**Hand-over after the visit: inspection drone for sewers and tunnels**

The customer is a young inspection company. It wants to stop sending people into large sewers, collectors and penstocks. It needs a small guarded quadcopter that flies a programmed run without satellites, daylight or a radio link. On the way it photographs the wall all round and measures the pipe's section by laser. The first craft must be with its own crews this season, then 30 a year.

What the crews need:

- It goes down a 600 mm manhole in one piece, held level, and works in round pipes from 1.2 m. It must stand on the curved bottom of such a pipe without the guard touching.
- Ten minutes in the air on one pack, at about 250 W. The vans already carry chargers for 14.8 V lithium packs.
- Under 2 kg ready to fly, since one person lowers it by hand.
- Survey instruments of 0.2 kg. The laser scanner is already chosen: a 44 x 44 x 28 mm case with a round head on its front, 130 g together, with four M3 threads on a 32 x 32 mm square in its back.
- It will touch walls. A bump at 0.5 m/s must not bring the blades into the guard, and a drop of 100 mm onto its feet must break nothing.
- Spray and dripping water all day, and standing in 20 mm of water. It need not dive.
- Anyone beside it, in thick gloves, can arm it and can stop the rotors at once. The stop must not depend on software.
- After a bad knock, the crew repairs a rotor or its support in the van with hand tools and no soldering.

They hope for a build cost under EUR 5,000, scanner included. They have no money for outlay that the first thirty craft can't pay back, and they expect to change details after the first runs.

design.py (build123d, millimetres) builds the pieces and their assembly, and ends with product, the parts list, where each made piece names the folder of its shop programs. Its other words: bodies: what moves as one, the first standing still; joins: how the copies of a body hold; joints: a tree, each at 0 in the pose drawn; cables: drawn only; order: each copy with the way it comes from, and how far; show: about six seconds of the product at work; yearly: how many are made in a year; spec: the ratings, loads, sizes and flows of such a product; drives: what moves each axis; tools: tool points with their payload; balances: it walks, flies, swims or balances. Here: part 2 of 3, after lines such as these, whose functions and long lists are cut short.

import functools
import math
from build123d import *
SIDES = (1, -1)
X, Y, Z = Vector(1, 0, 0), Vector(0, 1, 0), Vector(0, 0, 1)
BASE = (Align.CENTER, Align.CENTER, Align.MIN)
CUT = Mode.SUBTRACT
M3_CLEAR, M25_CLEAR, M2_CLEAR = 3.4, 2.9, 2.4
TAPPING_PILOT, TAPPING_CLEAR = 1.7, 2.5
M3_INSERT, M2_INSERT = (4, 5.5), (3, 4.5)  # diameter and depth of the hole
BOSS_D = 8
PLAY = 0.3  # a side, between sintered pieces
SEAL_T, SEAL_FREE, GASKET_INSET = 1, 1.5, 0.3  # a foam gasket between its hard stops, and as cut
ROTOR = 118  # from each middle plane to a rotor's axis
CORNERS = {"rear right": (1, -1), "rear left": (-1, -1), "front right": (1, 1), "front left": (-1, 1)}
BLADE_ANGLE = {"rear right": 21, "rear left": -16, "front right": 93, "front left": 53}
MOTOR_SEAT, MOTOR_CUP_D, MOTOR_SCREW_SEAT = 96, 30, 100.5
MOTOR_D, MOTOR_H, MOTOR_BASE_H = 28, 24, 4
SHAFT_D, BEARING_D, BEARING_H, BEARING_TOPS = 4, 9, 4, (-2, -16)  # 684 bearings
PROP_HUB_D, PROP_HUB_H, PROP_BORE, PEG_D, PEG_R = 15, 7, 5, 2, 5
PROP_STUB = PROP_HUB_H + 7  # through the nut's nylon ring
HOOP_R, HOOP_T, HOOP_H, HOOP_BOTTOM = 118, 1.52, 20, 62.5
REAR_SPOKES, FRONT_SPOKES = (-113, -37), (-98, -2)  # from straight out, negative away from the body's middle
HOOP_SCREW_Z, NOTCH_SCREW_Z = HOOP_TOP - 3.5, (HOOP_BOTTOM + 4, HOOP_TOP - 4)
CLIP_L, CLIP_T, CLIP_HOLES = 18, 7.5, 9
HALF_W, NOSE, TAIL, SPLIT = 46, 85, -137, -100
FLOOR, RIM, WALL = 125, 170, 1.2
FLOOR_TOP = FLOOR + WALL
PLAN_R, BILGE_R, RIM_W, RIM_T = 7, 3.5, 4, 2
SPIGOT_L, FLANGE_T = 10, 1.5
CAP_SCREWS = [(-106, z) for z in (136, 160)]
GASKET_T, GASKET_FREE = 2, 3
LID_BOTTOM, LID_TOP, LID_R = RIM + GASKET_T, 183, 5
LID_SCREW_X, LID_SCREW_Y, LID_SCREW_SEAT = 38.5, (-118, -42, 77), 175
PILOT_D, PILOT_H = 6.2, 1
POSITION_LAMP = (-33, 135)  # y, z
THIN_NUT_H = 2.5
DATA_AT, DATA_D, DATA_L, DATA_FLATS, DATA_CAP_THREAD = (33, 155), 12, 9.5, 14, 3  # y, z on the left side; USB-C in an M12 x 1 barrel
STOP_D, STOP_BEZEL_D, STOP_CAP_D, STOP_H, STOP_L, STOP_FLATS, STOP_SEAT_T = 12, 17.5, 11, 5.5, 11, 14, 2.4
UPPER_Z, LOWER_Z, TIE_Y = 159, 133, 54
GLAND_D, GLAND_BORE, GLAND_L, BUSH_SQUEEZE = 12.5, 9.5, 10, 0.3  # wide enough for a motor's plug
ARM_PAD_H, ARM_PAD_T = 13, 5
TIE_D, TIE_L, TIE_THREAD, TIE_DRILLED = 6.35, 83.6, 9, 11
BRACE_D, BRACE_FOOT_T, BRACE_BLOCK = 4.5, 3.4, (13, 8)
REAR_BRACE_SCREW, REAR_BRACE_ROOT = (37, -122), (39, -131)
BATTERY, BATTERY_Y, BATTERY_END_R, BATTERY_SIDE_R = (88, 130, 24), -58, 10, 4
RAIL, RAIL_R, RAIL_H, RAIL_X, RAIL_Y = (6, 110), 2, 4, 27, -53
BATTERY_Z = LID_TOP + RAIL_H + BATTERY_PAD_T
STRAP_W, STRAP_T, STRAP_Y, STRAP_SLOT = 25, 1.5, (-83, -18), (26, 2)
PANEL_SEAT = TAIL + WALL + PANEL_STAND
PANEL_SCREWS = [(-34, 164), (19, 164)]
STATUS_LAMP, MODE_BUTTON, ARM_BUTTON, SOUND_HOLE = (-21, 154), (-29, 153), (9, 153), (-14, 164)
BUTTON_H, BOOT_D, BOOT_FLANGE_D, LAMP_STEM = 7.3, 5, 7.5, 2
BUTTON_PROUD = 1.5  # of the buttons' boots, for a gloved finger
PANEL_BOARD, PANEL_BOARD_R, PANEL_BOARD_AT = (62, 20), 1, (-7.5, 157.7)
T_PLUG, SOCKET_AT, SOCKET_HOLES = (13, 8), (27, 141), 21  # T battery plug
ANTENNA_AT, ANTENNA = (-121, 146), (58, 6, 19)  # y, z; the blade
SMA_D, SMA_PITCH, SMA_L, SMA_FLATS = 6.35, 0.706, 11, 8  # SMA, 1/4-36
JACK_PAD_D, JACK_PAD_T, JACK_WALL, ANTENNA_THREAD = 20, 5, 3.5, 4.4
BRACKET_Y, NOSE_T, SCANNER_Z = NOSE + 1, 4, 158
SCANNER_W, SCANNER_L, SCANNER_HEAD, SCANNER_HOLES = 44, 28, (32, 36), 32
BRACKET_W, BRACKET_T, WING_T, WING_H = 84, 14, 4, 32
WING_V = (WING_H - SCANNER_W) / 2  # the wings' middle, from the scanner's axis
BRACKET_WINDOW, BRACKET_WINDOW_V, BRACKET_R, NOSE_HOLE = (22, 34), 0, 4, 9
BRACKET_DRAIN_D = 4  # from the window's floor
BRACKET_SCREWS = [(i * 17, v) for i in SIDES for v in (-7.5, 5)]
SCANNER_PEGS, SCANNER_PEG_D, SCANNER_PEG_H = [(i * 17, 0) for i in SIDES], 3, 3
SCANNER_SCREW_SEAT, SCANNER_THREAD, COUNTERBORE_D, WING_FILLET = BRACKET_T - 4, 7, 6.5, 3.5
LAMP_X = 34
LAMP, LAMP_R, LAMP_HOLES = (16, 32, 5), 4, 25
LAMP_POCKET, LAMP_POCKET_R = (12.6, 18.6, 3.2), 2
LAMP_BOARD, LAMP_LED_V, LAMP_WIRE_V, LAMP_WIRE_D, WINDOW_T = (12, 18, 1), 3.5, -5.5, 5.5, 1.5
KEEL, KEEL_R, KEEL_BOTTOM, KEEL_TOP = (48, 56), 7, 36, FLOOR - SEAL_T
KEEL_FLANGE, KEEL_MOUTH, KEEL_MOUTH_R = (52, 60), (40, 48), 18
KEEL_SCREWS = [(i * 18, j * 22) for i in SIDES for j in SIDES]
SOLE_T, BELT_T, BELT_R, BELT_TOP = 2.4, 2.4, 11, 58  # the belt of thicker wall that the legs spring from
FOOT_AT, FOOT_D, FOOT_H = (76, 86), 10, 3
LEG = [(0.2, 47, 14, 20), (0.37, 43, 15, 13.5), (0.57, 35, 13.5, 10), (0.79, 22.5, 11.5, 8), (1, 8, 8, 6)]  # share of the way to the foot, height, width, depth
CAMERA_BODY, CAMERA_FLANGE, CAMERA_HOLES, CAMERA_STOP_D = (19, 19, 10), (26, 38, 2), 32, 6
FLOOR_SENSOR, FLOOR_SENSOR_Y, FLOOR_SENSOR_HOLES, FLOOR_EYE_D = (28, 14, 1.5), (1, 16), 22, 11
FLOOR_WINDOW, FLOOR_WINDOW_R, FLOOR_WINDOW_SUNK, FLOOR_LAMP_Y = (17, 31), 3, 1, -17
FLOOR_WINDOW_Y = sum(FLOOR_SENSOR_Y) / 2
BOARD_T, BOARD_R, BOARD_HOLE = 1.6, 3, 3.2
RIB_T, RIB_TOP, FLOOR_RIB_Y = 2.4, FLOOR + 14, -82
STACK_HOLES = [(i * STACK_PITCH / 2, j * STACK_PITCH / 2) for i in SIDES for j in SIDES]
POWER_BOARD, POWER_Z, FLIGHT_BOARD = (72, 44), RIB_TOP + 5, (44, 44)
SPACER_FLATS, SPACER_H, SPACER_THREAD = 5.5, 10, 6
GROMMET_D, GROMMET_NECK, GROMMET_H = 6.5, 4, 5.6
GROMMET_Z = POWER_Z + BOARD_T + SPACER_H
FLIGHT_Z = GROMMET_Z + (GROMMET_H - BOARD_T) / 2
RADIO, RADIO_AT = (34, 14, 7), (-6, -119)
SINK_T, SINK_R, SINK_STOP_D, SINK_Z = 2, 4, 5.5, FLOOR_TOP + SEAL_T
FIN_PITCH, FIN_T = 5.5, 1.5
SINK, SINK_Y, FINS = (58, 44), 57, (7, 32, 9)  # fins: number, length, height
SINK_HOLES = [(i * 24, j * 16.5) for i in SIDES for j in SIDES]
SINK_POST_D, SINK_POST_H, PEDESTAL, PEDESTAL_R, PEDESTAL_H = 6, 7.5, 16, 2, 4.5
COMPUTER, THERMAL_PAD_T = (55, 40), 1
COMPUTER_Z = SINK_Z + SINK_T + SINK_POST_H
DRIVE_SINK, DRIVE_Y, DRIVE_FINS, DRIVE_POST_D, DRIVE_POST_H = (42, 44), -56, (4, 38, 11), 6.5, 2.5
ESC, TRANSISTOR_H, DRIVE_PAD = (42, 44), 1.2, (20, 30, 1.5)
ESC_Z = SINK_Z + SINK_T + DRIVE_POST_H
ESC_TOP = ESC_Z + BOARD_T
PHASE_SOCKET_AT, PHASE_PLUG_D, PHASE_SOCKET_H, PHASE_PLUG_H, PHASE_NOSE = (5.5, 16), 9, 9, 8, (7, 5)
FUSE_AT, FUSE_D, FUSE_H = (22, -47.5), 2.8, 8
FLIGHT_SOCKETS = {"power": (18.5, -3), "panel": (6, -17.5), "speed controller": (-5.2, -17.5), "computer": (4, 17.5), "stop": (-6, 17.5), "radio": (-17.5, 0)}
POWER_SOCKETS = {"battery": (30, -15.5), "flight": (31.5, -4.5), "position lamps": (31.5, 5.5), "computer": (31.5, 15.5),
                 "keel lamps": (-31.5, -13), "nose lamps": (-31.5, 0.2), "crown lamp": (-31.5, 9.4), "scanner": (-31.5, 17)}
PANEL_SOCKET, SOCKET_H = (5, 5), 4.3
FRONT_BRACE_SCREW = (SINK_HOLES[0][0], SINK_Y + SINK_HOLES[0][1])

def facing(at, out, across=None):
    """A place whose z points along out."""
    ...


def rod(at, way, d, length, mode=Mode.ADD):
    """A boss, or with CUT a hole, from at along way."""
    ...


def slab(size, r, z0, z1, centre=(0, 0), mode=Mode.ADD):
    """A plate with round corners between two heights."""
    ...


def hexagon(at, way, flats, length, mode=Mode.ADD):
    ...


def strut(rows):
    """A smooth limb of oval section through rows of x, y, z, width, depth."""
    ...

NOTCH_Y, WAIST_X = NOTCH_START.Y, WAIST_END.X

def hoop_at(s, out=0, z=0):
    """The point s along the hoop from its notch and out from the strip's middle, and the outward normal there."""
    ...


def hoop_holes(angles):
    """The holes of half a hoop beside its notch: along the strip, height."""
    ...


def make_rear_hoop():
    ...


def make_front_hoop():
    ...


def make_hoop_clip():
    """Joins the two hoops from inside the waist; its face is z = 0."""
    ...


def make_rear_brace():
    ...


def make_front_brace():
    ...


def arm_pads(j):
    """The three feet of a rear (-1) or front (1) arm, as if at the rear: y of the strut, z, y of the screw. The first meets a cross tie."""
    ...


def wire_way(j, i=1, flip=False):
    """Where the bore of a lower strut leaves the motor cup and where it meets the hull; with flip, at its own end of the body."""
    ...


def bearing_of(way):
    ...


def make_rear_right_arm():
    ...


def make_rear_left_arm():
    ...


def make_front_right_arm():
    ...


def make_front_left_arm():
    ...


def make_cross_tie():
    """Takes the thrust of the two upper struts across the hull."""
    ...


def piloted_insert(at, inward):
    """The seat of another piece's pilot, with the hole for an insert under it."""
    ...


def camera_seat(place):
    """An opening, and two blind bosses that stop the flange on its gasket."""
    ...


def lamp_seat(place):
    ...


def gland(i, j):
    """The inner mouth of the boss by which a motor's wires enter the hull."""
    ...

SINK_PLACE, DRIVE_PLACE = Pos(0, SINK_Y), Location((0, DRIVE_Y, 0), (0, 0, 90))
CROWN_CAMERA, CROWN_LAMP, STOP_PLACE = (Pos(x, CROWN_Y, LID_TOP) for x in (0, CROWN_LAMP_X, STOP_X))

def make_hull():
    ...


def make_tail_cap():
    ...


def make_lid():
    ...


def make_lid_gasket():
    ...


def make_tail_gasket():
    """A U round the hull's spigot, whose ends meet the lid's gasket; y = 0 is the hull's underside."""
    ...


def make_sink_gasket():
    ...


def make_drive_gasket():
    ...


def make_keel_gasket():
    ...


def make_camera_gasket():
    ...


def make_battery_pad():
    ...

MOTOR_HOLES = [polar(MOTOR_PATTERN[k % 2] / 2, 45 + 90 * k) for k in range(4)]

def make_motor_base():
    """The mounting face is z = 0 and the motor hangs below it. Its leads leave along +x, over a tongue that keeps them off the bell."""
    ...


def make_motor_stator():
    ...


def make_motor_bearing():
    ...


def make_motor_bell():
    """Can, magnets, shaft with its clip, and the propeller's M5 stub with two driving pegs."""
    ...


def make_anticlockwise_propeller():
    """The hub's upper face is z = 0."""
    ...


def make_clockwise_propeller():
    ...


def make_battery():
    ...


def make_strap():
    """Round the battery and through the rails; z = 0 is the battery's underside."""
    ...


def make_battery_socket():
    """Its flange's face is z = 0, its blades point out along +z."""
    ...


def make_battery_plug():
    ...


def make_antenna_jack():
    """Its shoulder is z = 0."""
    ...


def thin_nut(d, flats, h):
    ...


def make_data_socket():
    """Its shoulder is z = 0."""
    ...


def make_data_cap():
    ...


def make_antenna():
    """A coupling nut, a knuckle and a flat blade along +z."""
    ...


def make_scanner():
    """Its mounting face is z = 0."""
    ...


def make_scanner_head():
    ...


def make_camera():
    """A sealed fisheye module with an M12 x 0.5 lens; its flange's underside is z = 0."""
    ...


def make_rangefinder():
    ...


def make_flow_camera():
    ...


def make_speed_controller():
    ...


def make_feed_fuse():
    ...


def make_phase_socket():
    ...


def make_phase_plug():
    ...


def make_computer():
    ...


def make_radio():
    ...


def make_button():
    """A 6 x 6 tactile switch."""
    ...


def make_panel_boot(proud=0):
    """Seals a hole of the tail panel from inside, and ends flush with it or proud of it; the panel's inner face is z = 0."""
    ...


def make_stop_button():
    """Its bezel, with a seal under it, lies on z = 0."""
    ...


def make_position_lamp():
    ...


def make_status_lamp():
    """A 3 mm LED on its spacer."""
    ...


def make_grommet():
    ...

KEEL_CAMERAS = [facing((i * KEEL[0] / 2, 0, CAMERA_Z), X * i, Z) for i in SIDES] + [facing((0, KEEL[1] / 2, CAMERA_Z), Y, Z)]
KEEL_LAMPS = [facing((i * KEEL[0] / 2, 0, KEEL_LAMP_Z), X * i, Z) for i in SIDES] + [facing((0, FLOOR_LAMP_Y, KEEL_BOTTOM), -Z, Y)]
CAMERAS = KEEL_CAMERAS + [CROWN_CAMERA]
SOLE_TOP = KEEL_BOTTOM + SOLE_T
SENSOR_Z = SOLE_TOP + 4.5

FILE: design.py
def make_keel():
    """A cup in the free room between the four propellers. It carries the cameras, and stands on four legs that spring."""
    fx, fy = FOOT_AT
    with BuildPart() as keel:
        slab(KEEL, KEEL_R, KEEL_BOTTOM, KEEL_TOP)
        slab(KEEL_FLANGE, KEEL_R, KEEL_TOP - FLANGE_T, KEEL_TOP)
        for i, j in CORNERS.values():
            add(strut([(i * fx * share, j * fy * share, z, w, h) for share, z, w, h in LEG]))
            rod((i * fx, j * fy, FOOT_H), Z, FOOT_D + 1, 8)
        slab([v - 2 * BELT_T for v in KEEL], BELT_R, SOLE_TOP, BELT_TOP, mode=CUT)
        slab([v - 2 * WALL for v in KEEL], KEEL_R - WALL, BELT_TOP, KEEL_TOP - RIM_T, mode=CUT)
        slab(KEEL_MOUTH, KEEL_MOUTH_R, KEEL_TOP - RIM_T, KEEL_TOP, mode=CUT)
        for x, y in KEEL_SCREWS:
            rod((x, y, KEEL_TOP), -Z, BOSS_D + 2, PILOT_H + M3_INSERT[1] + 1)
            piloted_insert((x, y, KEEL_TOP), -Z)
        for place in KEEL_CAMERAS:
            camera_seat(place)
        for place in KEEL_LAMPS:
            lamp_seat(place)
        for y in FLOOR_SENSOR_Y:
            rod((0, y, KEEL_BOTTOM), Z, FLOOR_EYE_D, SOLE_T, CUT)
            for i in SIDES:
                top = (i * FLOOR_SENSOR_HOLES / 2, y, SENSOR_Z)
                rod(top, -Z, 5.5, SENSOR_Z - SOLE_TOP)
                rod(top, -Z, TAPPING_PILOT, 5.6, CUT)
        slab([v + 2 * PLAY for v in FLOOR_WINDOW], FLOOR_WINDOW_R, KEEL_BOTTOM, KEEL_BOTTOM + FLOOR_WINDOW_SUNK, (0, FLOOR_WINDOW_Y), CUT)
    return keel.part


def make_floor_window():
    with BuildPart() as window:
        slab(FLOOR_WINDOW, FLOOR_WINDOW_R, 0, WINDOW_T)
    return window.part


# ---------------------------------------------------------------- nose and lamps
NOSE_PLACE = facing((0, BRACKET_Y, SCANNER_Z), Y, -X)
LAMPS = [NOSE_PLACE * Pos(-i * LAMP_X, WING_V, WING_T) for i in SIDES] + KEEL_LAMPS + [CROWN_LAMP]
LAMP_PADS = [p * Pos(0, LAMP_WIRE_V, LAMP[2] - LAMP_POCKET[2]) for p in LAMPS]
SCANNER_SCREWS = [(i * SCANNER_HOLES / 2, j * SCANNER_HOLES / 2) for i in SIDES for j in SIDES]
WING_HOLES = [(i * LAMP_X, WING_V + j * LAMP_HOLES / 2) for i in SIDES for j in SIDES]
WING_WIRE_HOLES = [(i * LAMP_X, WING_V + LAMP_WIRE_V) for i in SIDES]


def make_scanner_bracket():
    """A frame for the scanner with a wing for a lamp on each side; its back is z = 0."""
    with BuildPart() as bracket:
        with BuildSketch() as outline:
            RectangleRounded(SCANNER_W, SCANNER_W, BRACKET_R)
            with Locations((0, WING_V)):
                RectangleRounded(BRACKET_W, WING_H, BRACKET_R)
            fillet([v for v in outline.vertices() if abs(abs(v.X) - SCANNER_W / 2) + abs(v.Y - WING_V - WING_H / 2) < 0.01], WING_FILLET)
        extrude(amount=WING_T)
        slab((SCANNER_W, SCANNER_W), BRACKET_R, WING_T, BRACKET_T)
        slab(BRACKET_WINDOW, BRACKET_R, 0, BRACKET_T, (0, BRACKET_WINDOW_V), CUT)
        rod((0, 0, BRACKET_T / 2), -Y, BRACKET_DRAIN_D, SCANNER_W / 2, CUT)
        for x, y in SCANNER_SCREWS:
            rod((x, y, 0), Z, M3_CLEAR, BRACKET_T, CUT)
            rod((x, y, 0), Z, COUNTERBORE_D, SCANNER_SCREW_SEAT, CUT)
        for x, y in BRACKET_SCREWS:
            rod((x, y, 0), Z, *M3_INSERT, CUT)
        for x, y in SCANNER_PEGS:
            rod((x, y, BRACKET_T), Z, SCANNER_PEG_D - 0.2, SCANNER_PEG_H)
        for x, y in WING_HOLES:
            rod((x, y, 0), Z, M2_INSERT[0], WING_T, CUT)
        for x, y in WING_WIRE_HOLES:
            rod((x, y, 0), Z, LAMP_WIRE_D, WING_T, CUT)
    return bracket.part


def make_lamp_body():
    with BuildPart() as lamp:
        slab(LAMP[:2], LAMP_R, 0, LAMP[2])
        slab(LAMP_POCKET[:2], LAMP_POCKET_R, LAMP[2] - LAMP_POCKET[2], LAMP[2], mode=CUT)
        rod((0, LAMP_WIRE_V, 0), Z, LAMP_WIRE_D, LAMP[2], CUT)
        for v in SIDES:
            rod((0, v * LAMP_HOLES / 2, 0), Z, M2_CLEAR, LAMP[2], CUT)
    return lamp.part


def make_lamp_window():
    with BuildPart() as window:
        slab(LAMP[:2], LAMP_R, 0, WINDOW_T)
        for v in SIDES:
            rod((0, v * LAMP_HOLES / 2, 0), Z, M2_CLEAR, WINDOW_T, CUT)
    return window.part


# ---------------------------------------------------------------- boards and cooling
PANEL_PLACE = facing((PANEL_BOARD_AT[0], PANEL_SEAT + BOARD_T, PANEL_BOARD_AT[1]), -Y, X)
CLINCH_HOLE = 4.2


def on_panel_board(spot):
    return spot[0] - PANEL_BOARD_AT[0], spot[1] - PANEL_BOARD_AT[1]


def make_spacer():
    """Its stud holds the power board down, and the flight board stands on it."""
    with BuildPart() as spacer:
        hexagon((0, 0, 0), Z, SPACER_FLATS, SPACER_H)
        rod((0, 0, 0), -Z, 3, SPACER_THREAD)
        rod((0, 0, SPACER_H), -Z, 3, SPACER_THREAD, CUT)
    return spacer.part


def board(size, r, t, holes=(), d=0):
    with BuildPart() as bare:
        slab(size, r, 0, t)
        for x, y in holes:
            rod((x, y, 0), Z, d, t, CUT)
    return bare.part


def make_flight_board():
    return board(FLIGHT_BOARD, BOARD_R, BOARD_T, STACK_HOLES, GROMMET_NECK)


def make_power_board():
    return board(POWER_BOARD, BOARD_R, BOARD_T, STACK_HOLES, BOARD_HOLE)


def make_panel_board():
    return board(PANEL_BOARD, PANEL_BOARD_R, BOARD_T, [on_panel_board(p) for p in PANEL_SCREWS], CLINCH_HOLE)


def make_lamp_board():
    return board(LAMP_BOARD[:2], LAMP_POCKET_R, LAMP_BOARD[2])


def finned_plate(size, fins, holes, thread_d, post_d, post_h):
    """Its gasket face is z = 0; the fins reach through the hull's floor into the air that the rotors draw."""
    number, length, height = fins
    slab(size, SINK_R, 0, SINK_T)
    with Locations((0, 0, -height)):
        with GridLocations(FIN_PITCH, 0, number, 1):
            Box(FIN_T, length, height, align=BASE)
    for x, y in holes:
        rod((x, y, SINK_T), Z, post_d, post_h)
        rod((x, y, 0), Z, thread_d, SINK_T + post_h, CUT)


def make_heat_sink():
    with BuildPart() as sink:
        finned_plate(SINK, FINS, SINK_HOLES, 2.5, SINK_POST_D, SINK_POST_H)
        slab((PEDESTAL, PEDESTAL), PEDESTAL_R, SINK_T, SINK_T + PEDESTAL_H)
    return sink.part


def make_drive_sink():
    """Keeps the speed controller about 30 K above the air at its 4 W of hovering."""
    with BuildPart() as sink:
        finned_plate(DRIVE_SINK, DRIVE_FINS, STACK_HOLES, 3, DRIVE_POST_D, DRIVE_POST_H)
    return sink.part


def make_drive_pad():
    with BuildPart() as pad:
        slab(DRIVE_PAD[:2], PEDESTAL_R, 0, DRIVE_PAD[2])
    return pad.part


def make_thermal_pad():
    with BuildPart() as pad:
        slab((PEDESTAL, PEDESTAL), PEDESTAL_R, 0, THERMAL_PAD_T)
    return pad.part


# ---------------------------------------------------------------- standard parts
def screw(d, length, head):
    """head: the half outline of the head above its bearing face."""
    with BuildPart() as part:
        with BuildSketch(Plane.XZ):
            Polygon((0, -length), (0.38 * d, -length), (d / 2, 0.12 * d - length), (d / 2, 0), *head, (0, head[-1][1]), align=None)
        revolve(axis=Axis.Z)
        with BuildSketch(Plane.XY.offset(head[-1][1])):
            RegularPolygon(0.32 * d, 6, major_radius=False)
        extrude(amount=-0.4 * d, mode=CUT)
    return part.part


@functools.cache
def button_screw(d, length):
    r, h = {3: (2.85, 1.65), 2.5: (2.35, 1.4)}[d]
    return screw(d, length, [(r, 0), (r, 0.15 * h), (0.9 * r, 0.42 * h), (0.7 * r, 0.75 * h), (0.42 * r, h)])


@functools.cache
def m2_screw(length):
    return screw(2, length, [(1.9, 0), (1.9, 1.8), (1.75, 2)])


@functools.cache
def tapping_screw(length):
    with BuildPart() as part:
        with BuildSketch(Plane.XZ):
            Polygon((0, -length), (0.2, -length), (1.1, 1.76 - length), (1.1, 0), (2.1, 0), (2.1, 1.06), (1.4, 1.83), (0, 1.83), align=None)
        revolve(axis=Axis.Z)
        with Locations((0, 0, 1.83)):
            Box(2, 0.5, 1.6, mode=CUT)
            Box(0.5, 2, 1.6, mode=CUT)
    return part.part


def sleeve(bore, *steps):
    """Round steps of diameter, bottom and top about one bore."""
    with BuildPart() as part:
        for d, z0, z1 in steps:
            rod((0, 0, z0), Z, d, z1 - z0)
        if bore:
            Cylinder(bore / 2, 30, mode=CUT)
    return part.part


def nut(d, flats, hex_h, crown_d, h, thread):
    with BuildPart() as part:
        rod((0, 0, 0), Z, crown_d, h)
        fillet(part.edges().sort_by(Axis.Z)[-1], min(0.48 * crown_d, (h - hex_h) * 0.6))
        with BuildSketch():
            RegularPolygon(flats / 2, 6, major_radius=False)
        extrude(amount=hex_h)
        rod((0, 0, 0), Z, d, thread, CUT)
    return part.part


def make_foot():
    with BuildPart() as foot:
        Cone(4.2, FOOT_D / 2, FOOT_H, align=(Align.CENTER, Align.CENTER, Align.MAX))
    return foot.part


# ---------------------------------------------------------------- where the copies sit
def turned(place, j):
    """A place on the rear hoop, or for j = 1 its like on the front one."""
    return Rot(0, 0, 90 + 90 * j) * place


def hoop_screw(s, z, i, j):
    at, normal = hoop_at(s, HOOP_T / 2, z)
    return turned(facing((i * at.X, at.Y, z), (i * normal.X, normal.Y, 0)), j)


def lead_angle(i, j):
    start, root = wire_way(j, i, flip=True)
    return bearing_of(root - start)


MOTORS = [Location((i * ROTOR, j * ROTOR, MOTOR_SEAT), (0, 0, lead_angle(i, j))) for i, j in CORNERS.values()]
ROTORS = [Location((i * ROTOR, j * ROTOR, MOTOR_SEAT), (0, 0, BLADE_ANGLE[name])) for name, (i, j) in CORNERS.items()]
CLIPS = [facing((i * (WAIST_X - HOOP_T / 2), 0, HOOP_BOTTOM + HOOP_H / 2), X * i, Y) for i in SIDES]
JACKS = [facing((i * (HALF_W - JACK_WALL), *ANTENNA_AT), X * i, Z) for i in SIDES]
DATA_PLACE = facing((JACK_WALL - HALF_W, *DATA_AT), -X, Z)
SOCKET_PLACE = facing((SOCKET_AT[0], PANEL_SEAT, SOCKET_AT[1]), -Y, X)
PHASE_PLUGS = [Pos(i * PHASE_SOCKET_AT[0], DRIVE_Y + j * PHASE_SOCKET_AT[1], ESC_TOP + PHASE_SOCKET_H) for i, j in CORNERS.values()]
ARM_FEET = [(k, facing((i * HALF_W, -j * y, z), X * i)) for i, j in CORNERS.values() for k, (_, z, y) in enumerate(arm_pads(j))]
CAP_FEET = [facing((i * HALF_W, y, z), X * i) for i in SIDES for y, z in CAP_SCREWS]
LID_FEET = [Pos(i * LID_SCREW_X, y, RIM - PILOT_H) for y in LID_SCREW_Y for i in SIDES]
BRACE_FEET = [facing((i * REAR_BRACE_SCREW[0], REAR_BRACE_SCREW[1], FLOOR), -Z) for i in SIDES]
CAMERA_FEET = [p * Pos(0, v * CAMERA_HOLES / 2, SEAL_T) for p in CAMERAS for v in SIDES]
LAMP_FEET = [p * Pos(0, v * LAMP_HOLES / 2, 0) for p in LAMPS for v in SIDES]
PLACES = {
    "Hull insert": [p * Pos(0, 0, -PILOT_H) for k, p in ARM_FEET if k] + [p * Pos(0, 0, -RIM_W) for p in CAP_FEET] + LID_FEET[2:] + [Pos(x, y, POWER_Z) for x, y in STACK_HOLES],
    "Cap insert": LID_FEET[:2] + BRACE_FEET,
    "Keel insert": [Pos(x, y, KEEL_TOP - PILOT_H) for x, y in KEEL_SCREWS],
    "Bracket insert": [NOSE_PLACE * facing((u, v, 0), -Z) for u, v in BRACKET_SCREWS],
    "Wing insert": LAMP_FEET[:4],
    "Small insert": CAMERA_FEET[:-2] + LAMP_FEET[4:-2],
    "Lid insert": CAMERA_FEET[-2:] + LAMP_FEET[-2:],
    "Phase bush": [gland(*corner) for corner in CORNERS.values()],
    "Scanner bush": [NOSE_PLACE * facing((0, 0, -NOSE_T), -Z)],
    "Button boot": [facing((x, TAIL + WALL, z), -Y) for x, z in (ARM_BUTTON, MODE_BUTTON)],
    "Lamp boot": [facing((STATUS_LAMP[0], TAIL + WALL, STATUS_LAMP[1]), -Y)],
    "Motor screw": [p * Pos(hole + Z * (MOTOR_SCREW_SEAT - MOTOR_SEAT)) for p in MOTORS for hole in MOTOR_HOLES],
    "Tie screw": [p * Pos(0, 0, ARM_PAD_T) for k, p in ARM_FEET if not k],
    "Arm screw": [p * Pos(0, 0, ARM_PAD_T) for k, p in ARM_FEET if k],
    "Cap screw": CAP_FEET,
    "Lid screw": [p * Pos(0, 0, LID_SCREW_SEAT - RIM + PILOT_H) for p in LID_FEET],
    "Keel screw": [Pos(x, y, RIB_TOP) for x, y in KEEL_SCREWS],
    "Rear brace screw": [p * Pos(0, 0, BRACE_FOOT_T) for p in BRACE_FEET],
    "Front brace screw": [facing((i * FRONT_BRACE_SCREW[0], FRONT_BRACE_SCREW[1], FLOOR - BRACE_FOOT_T), -Z) for i in SIDES],
    "Sink screw": [facing((x, SINK_Y + y, FLOOR), -Z) for x, y in SINK_HOLES if y < 0],
    "Computer screw": [Pos(x, SINK_Y + y, COMPUTER_Z + BOARD_T) for x, y in SINK_HOLES],
    "Drive screw": [facing((x, DRIVE_Y + y, FLOOR), -Z) for x, y in STACK_HOLES],
    "Lock nut": [Pos(x, DRIVE_Y + y, ESC_TOP) for x, y in STACK_HOLES],
    "Bracket screw": [NOSE_PLACE * facing((u, v, -NOSE_T), -Z) for u, v in BRACKET_SCREWS],
    "Scanner screw": [NOSE_PLACE * facing((u, v, SCANNER_SCREW_SEAT), -Z) for u, v in SCANNER_SCREWS],
    "Spacer": [Pos(x, y, POWER_Z + BOARD_T) for x, y in STACK_HOLES],
    "Stack screw": [Pos(x, y, GROMMET_Z + GROMMET_H) for x, y in STACK_HOLES],
    "Panel screw": [facing((x, TAIL, z), -Y) for x, z in PANEL_SCREWS],
    "Panel nut": [facing((x, PANEL_SEAT + BOARD_T, z), Y) for x, z in PANEL_SCREWS],
    "Lamp screw": [p * Pos(0, 0, LAMP[2] + WINDOW_T) for p in LAMP_FEET],
    "Camera screw": [p * Pos(0, 0, CAMERA_FLANGE[2]) for p in CAMERA_FEET],
    "Sensor screw": [Pos(i * FLOOR_SENSOR_HOLES / 2, y, SENSOR_Z + FLOOR_SENSOR[2]) for y in FLOOR_SENSOR_Y for i in SIDES],
    "Socket screw": [SOCKET_PLACE * facing((i * SOCKET_HOLES / 2, 0, -2), -Z) for i in SIDES],
    "Hoop screw": [hoop_screw(s, z, i, j) for j, angles in ((-1, REAR_SPOKES), (1, FRONT_SPOKES)) for i in SIDES for s, z in hoop_holes(angles)[:3]]
                  + [hoop_screw(0, z, 1, j) for j in SIDES for z in NOTCH_SCREW_Z],
    "Clip screw": [p * Pos(i * CLIP_HOLES / 2, 0, HOOP_T) for p in CLIPS for i in SIDES],
}
BUTTON_SCREWS = {
    "Motor screw": (3, 8), "Tie screw": (3, 16), "Arm screw": (3, 10), "Cap screw": (3, 8), "Lid screw": (3, 10), "Keel screw": (3, 20),
    "Rear brace screw": (3, 8), "Front brace screw": (2.5, 10), "Sink screw": (2.5, 6), "Computer screw": (2.5, 6), "Drive screw": (3, 14),
    "Bracket screw": (3, 8), "Scanner screw": (3, 10), "Stack screw": (3, 10), "Panel screw": (2.5, 12),
}
M2_SCREWS = {"Lamp screw": 10, "Camera screw": 6}
TAPPING_SCREWS = {"Sensor screw": 6.5, "Socket screw": 6.5, "Hoop screw": 8, "Clip screw": 8}

if __name__ == "__main__":
    base, stator, bearing, bell = make_motor_base(), make_motor_stator(), make_motor_bearing(), make_motor_bell()
    anticlockwise, clockwise = make_anticlockwise_propeller(), make_clockwise_propeller()
    tie, clip, strap, pad, spacer, grommet, foot = make_cross_tie(), make_hoop_clip(), make_strap(), make_battery_pad(), make_spacer(), make_grommet(), make_foot()
    lamp_body, lamp_board, lamp_window, camera, camera_gasket = make_lamp_body(), make_lamp_board(), make_lamp_window(), make_camera(), make_camera_gasket()
    jack, jack_nut, antenna = make_antenna_jack(), thin_nut(SMA_D, SMA_FLATS, 2), make_antenna()
    phase_socket, phase_plug, boot = make_phase_socket(), make_phase_plug(), make_panel_boot(BUTTON_PROUD)
    insert, small_insert = sleeve(3, (4, -4, 0)), sleeve(2, (3, -3, 0))
    bush, phase_bush = sleeve(3.4, (LAMP_WIRE_D + BUSH_SQUEEZE, -10, 0)), sleeve(3.8, (GLAND_BORE + BUSH_SQUEEZE, -4, 0), (GLAND_D - 1, 0, 1))
    clinch, lock_nut, cap_nut = sleeve(2.5, (CLINCH_HOLE, -0.9, 0), (6.3, 0, 1.5)), nut(3, 5.5, 2.4, 5.2, 4, 4), nut(5, 8, 4.4, 7.6, 10.5, 8)
    assembly = Compound(children=[
        Location() * make_hull(),  # Hull-1
        Location() * make_tail_cap(),  # Tail cap-1
        facing((0, SPLIT, FLOOR), -Y, X) * make_tail_gasket(),  # Tail gasket-1
        Location() * make_lid(),  # Lid-1
        Pos(0, 0, LID_BOTTOM - GASKET_FREE) * make_lid_gasket(),  # Lid gasket-1
        Location() * make_rear_right_arm(),  # Rear right arm-1
        Location() * make_rear_left_arm(),  # Rear left arm-1
        Location() * make_front_right_arm(),  # Front right arm-1
        Location() * make_front_left_arm(),  # Front left arm-1
        *[facing((-TIE_L / 2, j * TIE_Y, UPPER_Z), X) * tie for j in SIDES],  # Cross tie
        Location() * make_rear_hoop(),  # Rear hoop-1
        Rot(0, 0, 180) * make_front_hoop(),  # Front hoop-1
        *[p * clip for p in CLIPS],  # Hoop clip
        Location() * make_rear_brace(),  # Rear brace-1
        Rot(0, 0, 180) * make_front_brace(),  # Front brace-1
        *[p * base for p in MOTORS],  # Motor base
        *[p * stator for p in MOTORS],  # Motor stator
        *[p * Pos(0, 0, top) * bearing for p in MOTORS for top in BEARING_TOPS],  # Motor bearing
        *[p * bell for p in ROTORS],  # Motor bell
        *[p * Pos(0, 0, -MOTOR_H) * clockwise for p in ROTORS[::3]],  # Clockwise propeller
        *[p * Pos(0, 0, -MOTOR_H) * anticlockwise for p in ROTORS[1:3]],  # Anticlockwise propeller
        *[p * facing((0, 0, -MOTOR_H - PROP_HUB_H), -Z) * cap_nut for p in ROTORS],  # Propeller nut
        Pos(0, BATTERY_Y, BATTERY_Z) * make_battery(),  # Battery-1
        *[Pos(i * RAIL_X, RAIL_Y, LID_TOP + RAIL_H) * pad for i in SIDES],  # Battery pad
        *[Pos(0, y, BATTERY_Z) * strap for y in STRAP_Y],  # Battery strap
        SOCKET_PLACE * make_battery_socket(),  # Battery socket-1
        SOCKET_PLACE * Pos(0, 0, PANEL_SEAT - TAIL) * make_battery_plug(),  # Battery plug-1
        *[p * jack for p in JACKS],  # Antenna jack
        *[p * Pos(0, 0, JACK_WALL) * jack_nut for p in JACKS],  # Jack nut
        *[p * Pos(0, 0, SMA_L - ANTENNA_THREAD) * antenna for p in JACKS],  # Antenna
        Pos(*RADIO_AT, FLOOR_TOP) * make_radio(),  # Radio-1
        DATA_PLACE * make_data_socket(),  # Data socket-1
        DATA_PLACE * Pos(0, 0, JACK_WALL) * thin_nut(DATA_D, DATA_FLATS, THIN_NUT_H),  # Data nut-1
        DATA_PLACE * Pos(0, 0, DATA_L - DATA_CAP_THREAD) * make_data_cap(),  # Data cap-1
        STOP_PLACE * make_stop_button(),  # Stop button-1
        STOP_PLACE * facing((0, 0, -STOP_SEAT_T), -Z) * thin_nut(STOP_D, STOP_FLATS, THIN_NUT_H),  # Stop nut-1
        PANEL_PLACE * make_panel_board(),  # Panel board-1
        PANEL_PLACE * Pos(*on_panel_board(ARM_BUTTON), BOARD_T) * make_button(),  # Arm button-1
        PANEL_PLACE * Pos(*on_panel_board(MODE_BUTTON), BOARD_T) * make_button(),  # Mode button-1
        PANEL_PLACE * Pos(*on_panel_board(STATUS_LAMP), BOARD_T + LAMP_STEM) * make_status_lamp(),  # Status lamp-1
        *[p * boot for p in PLACES["Button boot"]],  # Button boot
        PLACES["Lamp boot"][0] * make_panel_boot(),  # Lamp boot-1
        facing((HALF_W - WALL - 1, *POSITION_LAMP), X) * make_position_lamp(),  # Green lamp-1
        facing((WALL + 1 - HALF_W, *POSITION_LAMP), -X) * make_position_lamp(),  # Red lamp-1
        NOSE_PLACE * make_scanner_bracket(),  # Scanner bracket-1
        NOSE_PLACE * Pos(0, 0, BRACKET_T) * make_scanner(),  # Scanner-1
        NOSE_PLACE * Pos(0, 0, BRACKET_T + SCANNER_L) * make_scanner_head(),  # Scanner head-1
        *[p * lamp_body for p in LAMPS],  # Lamp body
        *[p * bush for p in LAMP_PADS],  # Wire bush
        *[p * phase_bush for p in PLACES["Phase bush"]],  # Phase bush
        PLACES["Scanner bush"][0] * sleeve(7, (NOSE_HOLE + BUSH_SQUEEZE, -NOSE_T, 0), (12, 0, 1)),  # Scanner bush-1
        facing((SOUND_HOLE[0], TAIL + WALL, SOUND_HOLE[1]), Y) * sleeve(0, (7, 0, 0.3)),  # Vent-1
        *[p * Pos(0, 0, LAMP[2] - LAMP_POCKET[2]) * lamp_board for p in LAMPS],  # Lamp board
        *[p * Pos(0, 0, LAMP[2]) * lamp_window for p in LAMPS],  # Lamp window
        Location() * make_keel(),  # Keel-1
        Pos(0, 0, KEEL_TOP) * make_keel_gasket(),  # Keel gasket-1
        Pos(0, FLOOR_WINDOW_Y, KEEL_BOTTOM + FLOOR_WINDOW_SUNK - WINDOW_T) * make_floor_window(),  # Floor window-1
        *[Pos(i * FOOT_AT[0], j * FOOT_AT[1], FOOT_H) * foot for i, j in CORNERS.values()],  # Foot
        *[p * Pos(0, 0, SEAL_T) * camera for p in CAMERAS],  # Camera
        *[p * camera_gasket for p in CAMERAS],  # Camera gasket
        Pos(0, FLOOR_SENSOR_Y[0], SENSOR_Z) * make_rangefinder(),  # Rangefinder-1
        Pos(0, FLOOR_SENSOR_Y[1], SENSOR_Z) * make_flow_camera(),  # Flow camera-1
        SINK_PLACE * Pos(0, 0, FLOOR_TOP) * make_sink_gasket(),  # Sink gasket-1
        SINK_PLACE * Pos(0, 0, SINK_Z) * make_heat_sink(),  # Heat sink-1
        SINK_PLACE * Pos(0, 0, SINK_Z + SINK_T + PEDESTAL_H) * make_thermal_pad(),  # Thermal pad-1
        SINK_PLACE * Pos(0, 0, COMPUTER_Z) * make_computer(),  # Computer-1
        DRIVE_PLACE * Pos(0, 0, FLOOR_TOP) * make_drive_gasket(),  # Drive gasket-1
        DRIVE_PLACE * Pos(0, 0, SINK_Z) * make_drive_sink(),  # Drive sink-1
        DRIVE_PLACE * Pos(0, 0, SINK_Z + SINK_T) * make_drive_pad(),  # Drive pad-1
        DRIVE_PLACE * Pos(0, 0, ESC_Z) * make_speed_controller(),  # Speed controller-1
        *[p * Pos(0, 0, -PHASE_SOCKET_H) * phase_socket for p in PHASE_PLUGS],  # Phase socket
        *[p * phase_plug for p in PHASE_PLUGS],  # Phase plug
        Pos(*FUSE_AT, ESC_TOP) * make_feed_fuse(),  # Feed fuse-1
        Pos(0, 0, POWER_Z) * make_power_board(),  # Power board-1
        Pos(0, 0, FLIGHT_Z) * make_flight_board(),  # Flight board-1
        *[Pos(x, y, GROMMET_Z) * grommet for x, y in STACK_HOLES],  # Grommet
        *[p * spacer for p in PLACES["Spacer"]],  # Spacer
        *[p * insert for p in PLACES["Hull insert"]],  # Hull insert
        *[p * insert for p in PLACES["Cap insert"]],  # Cap insert
        *[p * insert for p in PLACES["Keel insert"]],  # Keel insert
        *[p * insert for p in PLACES["Bracket insert"]],  # Bracket insert
        *[p * small_insert for p in PLACES["Wing insert"]],  # Wing insert
        *[p * small_insert for p in PLACES["Small insert"]],  # Small insert
        *[p * small_insert for p in PLACES["Lid insert"]],  # Lid insert
        *[p * clinch for p in PLACES["Panel nut"]],  # Panel nut
        *[p * lock_nut for p in PLACES["Lock nut"]],  # Lock nut
        *[p * button_screw(*BUTTON_SCREWS["Motor screw"]) for p in PLACES["Motor screw"]],  # Motor screw
        *[p * button_screw(*BUTTON_SCREWS["Tie screw"]) for p in PLACES["Tie screw"]],  # Tie screw
        *[p * button_screw(*BUTTON_SCREWS["Arm screw"]) for p in PLACES["Arm screw"]],  # Arm screw
        *[p * button_screw(*BUTTON_SCREWS["Cap screw"]) for p in PLACES["Cap screw"]],  # Cap screw
        *[p * button_screw(*BUTTON_SCREWS["Lid screw"]) for p in PLACES["Lid screw"]],  # Lid screw
        *[p * button_screw(*BUTTON_SCREWS["Keel screw"]) for p in PLACES["Keel screw"]],  # Keel screw
        *[p * button_screw(*BUTTON_SCREWS["Rear brace screw"]) for p in PLACES["Rear brace screw"]],  # Rear brace screw
        *[p * button_screw(*BUTTON_SCREWS["Front brace screw"]) for p in PLACES["Front brace screw"]],  # Front brace screw
        *[p * button_screw(*BUTTON_SCREWS["Sink screw"]) for p in PLACES["Sink screw"]],  # Sink screw
        *[p * button_screw(*BUTTON_SCREWS["Computer screw"]) for p in PLACES["Computer screw"]],  # Computer screw
        *[p * button_screw(*BUTTON_SCREWS["Drive screw"]) for p in PLACES["Drive screw"]],  # Drive screw
        *[p * button_screw(*BUTTON_SCREWS["Bracket screw"]) for p in PLACES["Bracket screw"]],  # Bracket screw
        *[p * button_screw(*BUTTON_SCREWS["Scanner screw"]) for p in PLACES["Scanner screw"]],  # Scanner screw
        *[p * button_screw(*BUTTON_SCREWS["Stack screw"]) for p in PLACES["Stack screw"]],  # Stack screw
        *[p * button_screw(*BUTTON_SCREWS["Panel screw"]) for p in PLACES["Panel screw"]],  # Panel screw
        *[p * m2_screw(M2_SCREWS["Lamp screw"]) for p in PLACES["Lamp screw"]],  # Lamp screw
        *[p * m2_screw(M2_SCREWS["Camera screw"]) for p in PLACES["Camera screw"]],  # Camera screw
        *[p * tapping_screw(TAPPING_SCREWS["Sensor screw"]) for p in PLACES["Sensor screw"]],  # Sensor screw
        *[p * tapping_screw(TAPPING_SCREWS["Socket screw"]) for p in PLACES["Socket screw"]],  # Socket screw
        *[p * tapping_screw(TAPPING_SCREWS["Hoop screw"]) for p in PLACES["Hoop screw"]],  # Hoop screw
        *[p * tapping_screw(TAPPING_SCREWS["Clip screw"]) for p in PLACES["Clip screw"]],  # Clip screw
    ])


# ---------------------------------------------------------------- the product
YELLOW, DARK, BLACK, GREY = "#b5d332 paint", "#2b2a2e plastic", "black plastic", "#66656d paint"
MOTOR = "brushless outrunner motor 2312, 920 rpm/V, 14.8 V 17 A, 12 slots, 14 poles, two 684 stainless bearings"

SCANNER = "2D laser scanner, 10 m, 10 to 30 V 3 W"
ARMS = [f"{name.capitalize()} arm" for name in CORNERS]
PROPELLERS = ["Clockwise propeller-1", "Anticlockwise propeller-1", "Anticlockwise propeller-2", "Clockwise propeller-2"]
SENSE = dict(zip(CORNERS, (-1, 1, 1, -1)))
INSERT_HOSTS = {"Hull": "Hull", "Cap": "Tail cap", "Keel": "Keel", "Small": "Keel", "Lid": "Lid", "Bracket": "Scanner bracket", "Wing": "Scanner bracket"}
LAMP_NUMBERS = range(1, len(LAMPS) + 1)


def made(name, material, finish, **more):
    return {name: {"folder": name.lower().replace(" ", "_"), "material": material, "finish": finish, **more}}


def bought(name, what, finish, grams, **more):
    return {name: {"bought": what, "finish": finish, "grams": grams, **more}}


def thread(male, d, pitch, start, end):
    return {"male": male, "d": d, "pitch": pitch, "from": list(start), "to": list(end)}


def copies(name, *numbers):
    return [f"{name}-{n}" for n in numbers or range(1, len(PLACES[name]) + 1)]


def put(names, way=None, travel=30, **more):
    step = {"put": [names] if isinstance(names, str) else names, **more}
    return step if way is None else {**step, "from": [round(v, 4) for v in way], "travel": travel}


def driven(name, *numbers, travel=15):
    """Steps that bring fasteners in along their own axes, one step for each direction."""
    ways = {}
    for copy in copies(name, *numbers):
        way = Plane(PLACES[name][int(copy.rpartition("-")[2]) - 1]).z_dir
        ways.setdefault(tuple(round(v, 4) + 0 for v in way), []).append(copy)
    return [put(names, way, travel) for way, names in ways.items()]


def group(name, way, travel, *steps, **more):
    return [{"group": name, "steps": list(steps)}, put(f"@{name}", way, travel, **more)]


def camera_steps(n):
    out = Plane(CAMERAS[n - 1]).z_dir
    return [put(f"Camera gasket-{n}", out, 10), put(f"Camera-{n}", out, 20), *driven("Camera screw", 2 * n - 1, 2 * n)]


def lamp_steps(n):
    out = Plane(LAMPS[n - 1]).z_dir
    return [*group(f"lamp {n}", out, 20, put(f"Lamp body-{n}"), put(f"Lamp board-{n}", out, 10), put(f"Wire bush-{n}", -out, 10)), put(f"Lamp window-{n}", out, 10), *driven("Lamp screw", 2 * n - 1, 2 * n)]


def motor_parts(n):
    return [f"Motor base-{n}", f"Motor stator-{n}", *copies("Motor bearing", 2 * n - 1, 2 * n), f"Motor bell-{n}"]


def cable(d, finish, *corners):
    """A lead through corners, each rounded to four diameters where there is room."""
    points = [Vector(*c) for c in corners]
    legs = [b - a for a, b in zip(points, points[1:])]
    wanted = [0, *(4 * d * math.tan(math.radians(a.get_angle(b) / 2)) for a, b in zip(legs, legs[1:])), 0]
    room = [min(1, 0.97 * leg.length / (a + b)) if a + b else 1 for leg, a, b in zip(legs, wanted, wanted[1:])]
    through = [(points[0], legs[0])]
    for k in range(1, len(legs)):
        back = wanted[k] * min(room[k - 1], room[k])
        through += [(points[k] - legs[k - 1].normalized() * back, legs[k - 1]), (points[k] + legs[k].normalized() * back, legs[k])]
    through.append((points[-1], legs[-1]))
    return {"d": d, "finish": f"{finish} rubber", "through": [["frame", [round(v, 2) for v in p], [round(v, 3) for v in way.normalized()]] for p, way in through]}


def side_by_side(offsets, corners):
    """The corners of leads that start at offsets from one line, and keep their places beside it round its bends."""
    points = [Vector(*c) for c in corners]
    ways = [(b - a).normalized() for a, b in zip(points, points[1:])]
    for off in offsets:
        line = [points[0] + off]
        for corner, way, after in zip(points[1:], ways, ways[1:] + ways[-1:]):
            line.append(line[-1] + way * ((corner - line[-1]).dot(way + after) / way.dot(way + after)))
        yield line


def phase_wires(n, i, j):
    """Three 20 AWG wires from a motor, up its lower strut and through its gland, to its plug; the front ones pass beside the power board."""
    start, root = wire_way(j, i, flip=True)
    bore, plug = Plane(start, z_dir=root - start, x_dir=Z.cross(root - start)), PHASE_PLUGS[n].position + Z * PHASE_PLUG_H
    lane = [(i * 39.5, 35, OVER_RIBS), (i * 39.5, -29, OVER_RIBS), (i * 23, -37, plug.Z + 9)] if j > 0 else [(i * 22, -77, plug.Z + 9)]
    triangle = [bore.x_dir * u + bore.y_dir * v for u, v in ((-0.85, -0.5), (0, 1), (0.85, -0.5))]
    return [cable(1.6, "black", *line) for line in side_by_side(triangle, [start - bore.z_dir * 3, root + bore.z_dir * 19, *lane, plug + Z * 9, plug])]


def pair(d, colour, across, *corners):
    """A feed, or the signal cores bundled with it, and its black return side by side."""
    return [cable(d, finish, *line) for finish, line in zip((colour, "black"), side_by_side([across * (i * 0.55 * d) for i in SIDES], corners))]


def flight_socket(name, z=FLIGHT_Z + BOARD_T + SOCKET_H):
    return Vector(*FLIGHT_SOCKETS[name], z)


def power_socket(name, z=POWER_Z + BOARD_T + SOCKET_H, along=0):
    return Vector(*POWER_SOCKETS[name], z) + Y * along


def computer_port(x, z=COMPUTER_Z + BOARD_T + 5):
    return Vector(x, SINK_Y - 16.5, z)


def from_keel(x, *first):
    """A sensor's lead up the keel, through the floor, and between rib and power board to the computer."""
    return pair(0.8, "grey", Y if first[0][0] else X, *first, (x, 5, KEEL_TOP - 4), (x, 5, OVER_RIBS), (x, 27, OVER_RIBS), (2.5 * x, 32, OVER_RIBS), (2.5 * x, SINK_Y - 19, OVER_RIBS))


def lamp_lead(n, *corners):
    """From a lamp's board straight through its bush, and on."""
    pad = Plane(LAMP_PADS[n])
    return pair(1.1, "white", pad.x_dir, pad.origin, *corners)


def lamp_pad(n, back=0):
    return (LAMP_PADS[n] * Pos(0, 0, -back)).position


def supply_lead(i, colour):
    """One pole of the 14 AWG pair: battery to plug outside, socket to speed controller inside."""
    x, z = SOCKET_AT[0] + 3 * i, SOCKET_AT[1]
    out = BATTERY[0] / 2 - 4 + 2 * i, BATTERY_Y - BATTERY[1] / 2 + 1, BATTERY_Z + BATTERY[2] / 2
    pad = Vector(24.5, DRIVE_Y + 5 * i, ESC_TOP + 1.6)
    return [cable(3.2, colour, out, (out[0], TAIL - 1, out[2]), (x, TAIL - 14, RIM), (x - 4, TAIL - 31, z), (x, TAIL - 9, z)),
            cable(3.2, colour, (x, PANEL_SEAT + 4, z), (x, -114, z), (pad.X, -94, pad.Z + 2 + 2 * i), pad + Vector(0, -9, 2 + 2 * i), pad)]


def coax(i):
    (y, z), x = ANTENNA_AT, RADIO_AT[0] + i * 10
    return cable(1.1, "grey", (i * (HALF_W - JACK_WALL - 5), y, z), (x, y, z), (x, y, FLOOR_TOP + RADIO[2]))


PANEL_PLUG = (PANEL_PLACE * Pos(*PANEL_SOCKET, -SOCKET_H)).position
SCANNER_BACK, SIGNAL_PLUG = BRACKET_Y + BRACKET_T, Vector(2.5 - ESC[1] / 2, DRIVE_Y, ESC_TOP + 3)
OVER_RIBS, UNDER_TIES, OVER_TIES, UNDER_LID = (RIB_TOP + POWER_Z) / 2, 152, 166, 170

product = {
    "name": "Autonomous sewer inspection quadcopter",
    "yearly": 30,
    "pieces": {
        **made("Hull", "PA12", YELLOW), **made("Tail cap", "PA12", GREY), **made("Lid", "PA12", YELLOW),
        **{name: piece for arm_name in ARMS for name, piece in made(arm_name, "PA12", DARK).items()},
        **made("Rear brace", "PA12", DARK), **made("Front brace", "PA12", DARK), **made("Keel", "PA12", DARK), **made("Scanner bracket", "PA12", DARK),
        **made("Rear hoop", "aluminium 7075-T6", YELLOW), **made("Front hoop", "aluminium 7075-T6", YELLOW), **made("Hoop clip", "PA12", YELLOW),
        **{name: piece for seat in ("Lid", "Tail", "Sink", "Drive", "Keel", "Camera") for name, piece in made(f"{seat} gasket", "foam", "black rubber").items()},
        **made("Battery pad", "rubber", "black rubber"), **made("Thermal pad", "silicone", "#8fa3b8 rubber"), **made("Drive pad", "silicone", "#8fa3b8 rubber"),
        **made("Lamp window", "PC", "clear"), **made("Floor window", "acrylic", "clear"),
        **made("Cross tie", "aluminium 6061-T6", "aluminium", threads=[thread(False, 3, 0.5, (0, 0, z), (0, 0, abs(z - TIE_THREAD))) for z in (0, TIE_L)]),
        **{name: piece for black in ("Lamp body", "Heat sink", "Drive sink") for name, piece in made(black, "aluminium 6061-T6", "black anodised aluminium").items()},
        **made("Flight board", "FR4", "green"), **made("Power board", "FR4", "green"), **made("Panel board", "FR4", "green"), **made("Lamp board", "FR4", "white"),
        **bought("Motor base", MOTOR, DARK, 6, threads=[thread(False, 3, 0.5, hole, hole - Z * MOTOR_BASE_H) for hole in MOTOR_HOLES]),
        **bought("Motor stator", MOTOR, "copper", 23), **bought("Motor bearing", MOTOR, "stainless steel", 1),
        **bought("Motor bell", MOTOR, BLACK, 22, threads=[thread(True, 5, 0.8, (0, 0, -MOTOR_H - 4), (0, 0, -MOTOR_H - PROP_STUB))]),
        **bought("Clockwise propeller", "propeller 8.5 x 4.5 inch, clockwise, carbon-filled nylon", BLACK, 7),
        **bought("Anticlockwise propeller", "propeller 8.5 x 4.5 inch, anticlockwise, carbon-filled nylon", BLACK, 7),
        **bought("Propeller nut", "self-locking cap nut DIN 986 M5 with nylon insert", "black anodised aluminium", 1, threads=[thread(False, 5, 0.8, (0, 0, 0), (0, 0, 8))]),
        **bought("Wire bush", "cable grommet sleeve for a 5.5 hole, 10 long", "black rubber", 0.2, material="silicone"),
        **bought("Phase bush", "slit cable grommet with a collar for a 9.5 hole", "black rubber", 0.4, material="silicone"),
        **bought("Scanner bush", "cable grommet with a collar for a 9 hole", "black rubber", 0.2, material="silicone"),
        **bought("Button boot", "sealing boot for a 5 hole", "black rubber", 0.05, material="silicone"), **bought("Lamp boot", "clear sealing boot for a 5 hole", "clear", 0.05, material="silicone"),
        **bought("Vent", "self-adhesive acoustic vent membrane, 7 across", BLACK, 0.01),
        **bought("Battery", "lithium polymer battery pack 4S 14.8 V 3300 mAh 40C, cased, with protection circuit and thermistor", "#123f9c plastic", 360),
        **bought("Battery strap", "hook-and-loop strap 25 x 300", "black fabric", 5, material="fabric"),
        **bought("Battery socket", "T plug connector 60 A, 75 A in bursts, male, panel mount", "#8c1820 plastic", 4),
        **bought("Battery plug", "T plug connector 60 A, 75 A in bursts, female", "#8c1820 plastic", 3),
        **bought("Antenna jack", "SMA bulkhead connector with pigtail", "blackened steel", 3, threads=[thread(True, SMA_D, SMA_PITCH, (0, 0, 0), (0, 0, SMA_L))]),
        **bought("Jack nut", "SMA bulkhead nut 1/4-36", "blackened steel", 0.4, threads=[thread(False, SMA_D, SMA_PITCH, (0, 0, 0), (0, 0, 2))]),
        **bought("Antenna", "blade antenna, SMA", BLACK, 8, threads=[thread(False, SMA_D, SMA_PITCH, (0, 0, 0), (0, 0, ANTENNA_THREAD))]),
        **bought("Radio", "radio modem and receiver module, two antennas, coated, 5 V 0.5 W", "aluminium", 6),
        **bought("Data socket", "USB-C bulkhead connector with pigtail, M12 x 1, IP67", BLACK, 2.5, threads=[thread(True, DATA_D, 1, (0, 0, 0), (0, 0, DATA_L))]),
        **bought("Data nut", "bulkhead nut M12 x 1, nylon", BLACK, 0.2, threads=[thread(False, DATA_D, 1, (0, 0, 0), (0, 0, THIN_NUT_H))]),
        **bought("Data cap", "sealing cap M12 x 1, nylon", BLACK, 0.5, threads=[thread(False, DATA_D, 1, (0, 0, 0), (0, 0, DATA_CAP_THREAD))]),
        **bought("Stop button", "sealed push button switch 12 mm, IP67, normally closed, 5 N, 24 V 0.2 A", "#c0281e plastic", 3, threads=[thread(True, STOP_D, 0.75, (0, 0, 0), (0, 0, -STOP_L))]),
        **bought("Stop nut", "panel nut M12 x 0.75, nylon", BLACK, 0.2, threads=[thread(False, STOP_D, 0.75, (0, 0, 0), (0, 0, THIN_NUT_H))]),
        **bought("Arm button", "tactile switch 6 x 6 x 7.3, 5 N, 12 V 50 mA", BLACK, 0.3), **bought("Mode button", "tactile switch 6 x 6 x 7.3, 2.5 N, 12 V 50 mA", BLACK, 0.3),
        **bought("Status lamp", "violet 3 mm LED on a spacer, 5 mA", "#c9b4ff plastic", 0.2),
        "Green lamp": {"bought": "LED 5", "finish": "#20d890 plastic"}, "Red lamp": {"bought": "LED 5", "finish": "#e02020 plastic"},
        **bought("Scanner", SCANNER, "#d8d4c8 paint", 95, threads=[thread(False, 3, 0.5, (x, y, 0), (x, y, SCANNER_THREAD)) for x, y in SCANNER_SCREWS]),
        **bought("Scanner head", SCANNER, BLACK, 35),
        **bought("Camera", "sealed fisheye camera module, 190 degrees, M12 lens, 5 V 0.8 W", BLACK, 10),
        **bought("Rangefinder", "laser rangefinder module, coated, 5 V 0.3 W", BLACK, 3), **bought("Flow camera", "optical flow camera module, coated, 5 V 0.3 W", BLACK, 3),
        **bought("Computer", "four-core computer module, 4 GB, with storage, coated, 5 V 6 W", "#1d5c34 plastic", 28),
        **bought("Speed controller", "four-channel brushless speed controller 4 x 31 A, 14.8 V, coated, with current limit, current sensor and 470 uF capacitor", BLACK, 18),
        **bought("Phase socket", "keyed three-pole motor connector 15 A, 30 A in bursts, for a board", "#d9a520 plastic", 1.2),
        **bought("Phase plug", "keyed three-pole motor connector 15 A, 30 A in bursts, for a lead", "#d9a520 plastic", 1.2),
        **bought("Feed fuse", "subminiature wire-ended fuse 7 A 125 V", "#3f8f4a plastic", 0.2),
        **bought("Spacer", "hexagon standoff M3 x 10, male and female, nylon", BLACK, 0.3, material="PA6",
                 threads=[thread(True, 3, 0.5, (0, 0, 0), (0, 0, -SPACER_THREAD)), thread(False, 3, 0.5, (0, 0, SPACER_H), (0, 0, SPACER_H - SPACER_THREAD))]),
        **bought("Grommet", "damping grommet M3 for a 4 mm hole", "#c8402c rubber", 0.15, material="silicone"),
        "Foot": {"bought": "FOOT 10x3"}, "Panel nut": {"bought": "CLINCH M2.5"}, "Lock nut": {"bought": "ISO10511 M3", "finish": "stainless steel"},
        **{f"{name} insert": {"bought": "INSERT M3x4"} for name in ("Hull", "Cap", "Keel", "Bracket")}, **{f"{name} insert": {"bought": "INSERT M2x3"} for name in ("Wing", "Small", "Lid")},
        **{name: {"bought": f"ISO7380 M{d}x{length}", "material": "stainless steel 304", "finish": "stainless steel" if name in ("Panel screw", "Motor screw") else "black stainless steel"}
           for name, (d, length) in BUTTON_SCREWS.items()},
        **{name: {"bought": f"ISO4762 M2x{length}", "material": "stainless steel 304", "finish": "stainless steel"} for name, length in M2_SCREWS.items()},
        **{name: {"bought": f"TAPPING 2.2x{length}", "material": "stainless steel 304", "finish": "stainless steel"} for name, length in TAPPING_SCREWS.items()},
    },
    "bodies": {"frame": ["Hull-1"], **{f"{name} rotor": [f"Motor bell-{n}", PROPELLERS[n - 1], f"Propeller nut-{n}"] for n, name in enumerate(CORNERS, 1)}},
    # Every machine screw has a nylon locking patch, and those that pass a wall a sealing coat under the head, which the standard's name doesn't say
    "joins": [
        # The knurled inserts are melted in with a hot tip
        *[[copy, f"{host}-1", "press"] for name, host in INSERT_HOSTS.items() for copy in copies(f"{name} insert")],
        *[[copy, "Panel board-1", "press"] for copy in copies("Panel nut")],  # the broaching kind, whose knurled shank cuts into laminate
        # The lamps' and the scanner's bushes are filled round their wires with neutral silicone; a slit bush closes on its three wires
        *[[f"Wire bush-{n}", f"Lamp body-{n}", "press"] for n in LAMP_NUMBERS],
        *[[copy, "Hull-1", "press"] for copy in copies("Phase bush") + copies("Scanner bush")], *[[copy, "Tail cap-1", "press"] for copy in copies("Button boot") + copies("Lamp boot")],
        *[[f"Lamp board-{n}", f"Lamp body-{n}", "glue"] for n in LAMP_NUMBERS],  # an insulating thermal adhesive
        # Bedded all round in neutral silicone, which seals them
        *[[f"Lamp window-{n}", f"Lamp body-{n}", "glue"] for n in LAMP_NUMBERS], ["Floor window-1", "Keel-1", "glue"],
        *[[copy, "Tail cap-1", "glue"] for copy in ["Battery socket-1", *copies("Antenna jack", 1, 2)]],
        *[[f"{name}-1", "Hull-1", "glue"] for name in ("Green lamp", "Red lamp", "Data socket")],
        # These stick by their own adhesive backs, the radio by foam tape
        ["Lid gasket-1", "Lid-1", "glue"], *[[f"{seat} gasket-1", "Hull-1", "glue"] for seat in ("Tail", "Sink", "Drive")], ["Keel gasket-1", "Keel-1", "glue"],
        *[[f"Camera gasket-{n}", "Keel-1", "glue"] for n in (1, 2, 3)], ["Camera gasket-4", "Lid-1", "glue"],
        *[[f"Foot-{n}", "Keel-1", "glue"] for n in range(1, 5)], *[[f"Battery pad-{n}", "Lid-1", "glue"] for n in (1, 2)],
        ["Vent-1", "Tail cap-1", "glue"], ["Thermal pad-1", "Heat sink-1", "glue"], ["Drive pad-1", "Drive sink-1", "glue"], ["Radio-1", "Tail cap-1", "glue"],
        *[[f"Battery strap-{n}", host, "tie"] for n in (1, 2) for host in ("Lid-1", "Battery-1")],  # closed by hook and loop, and opened by hand
        *[[f"{name}-1", "Panel board-1", "solder"] for name in ("Arm button", "Mode button", "Status lamp")],
        *[[copy, "Speed controller-1", "solder"] for copy in ["Feed fuse-1", *copies("Phase socket", 1, 2, 3, 4)]],
        # Held by their sprung contacts, and pulled by hand
        ["Battery plug-1", "Battery socket-1", "press"], *[[f"Phase plug-{n}", f"Phase socket-{n}", "press"] for n in range(1, 5)],
    ],
    "joints": [{"name": f"{name} rotor", "type": "hinge", "on": "frame", "moves": f"{name} rotor", "at": [i * ROTOR, j * ROTOR, MOTOR_SEAT - MOTOR_H / 2], "axis": [0, 0, 1]}
               for name, (i, j) in CORNERS.items()],
    # 920 rpm/V is 0.0104 N m/A, and 0.5 A turns the motor alone: 8.7 A steadily. The speed controller limits each channel to 14.5 A on any charge,
    # which is 11,500 rpm and 10 N of thrust, and needs 14.2 V with a winding of 0.12 ohm
    "drives": [{"joint": f"{name} rotor", "by": [f"Motor stator-{n}", f"Motor bell-{n}"], "rated": 0.085, "peak": 0.145, "speed": 69000, "brake": False} for n, name in enumerate(CORNERS, 1)],
    "tools": [{"on": "Scanner-1", "at": [0, BRACKET_Y + BRACKET_T + SCANNER_L + SCANNER_HEAD[1] / 2, SCANNER_Z], "payload_kg": 0.2}],
    "balances": True,  # it flies
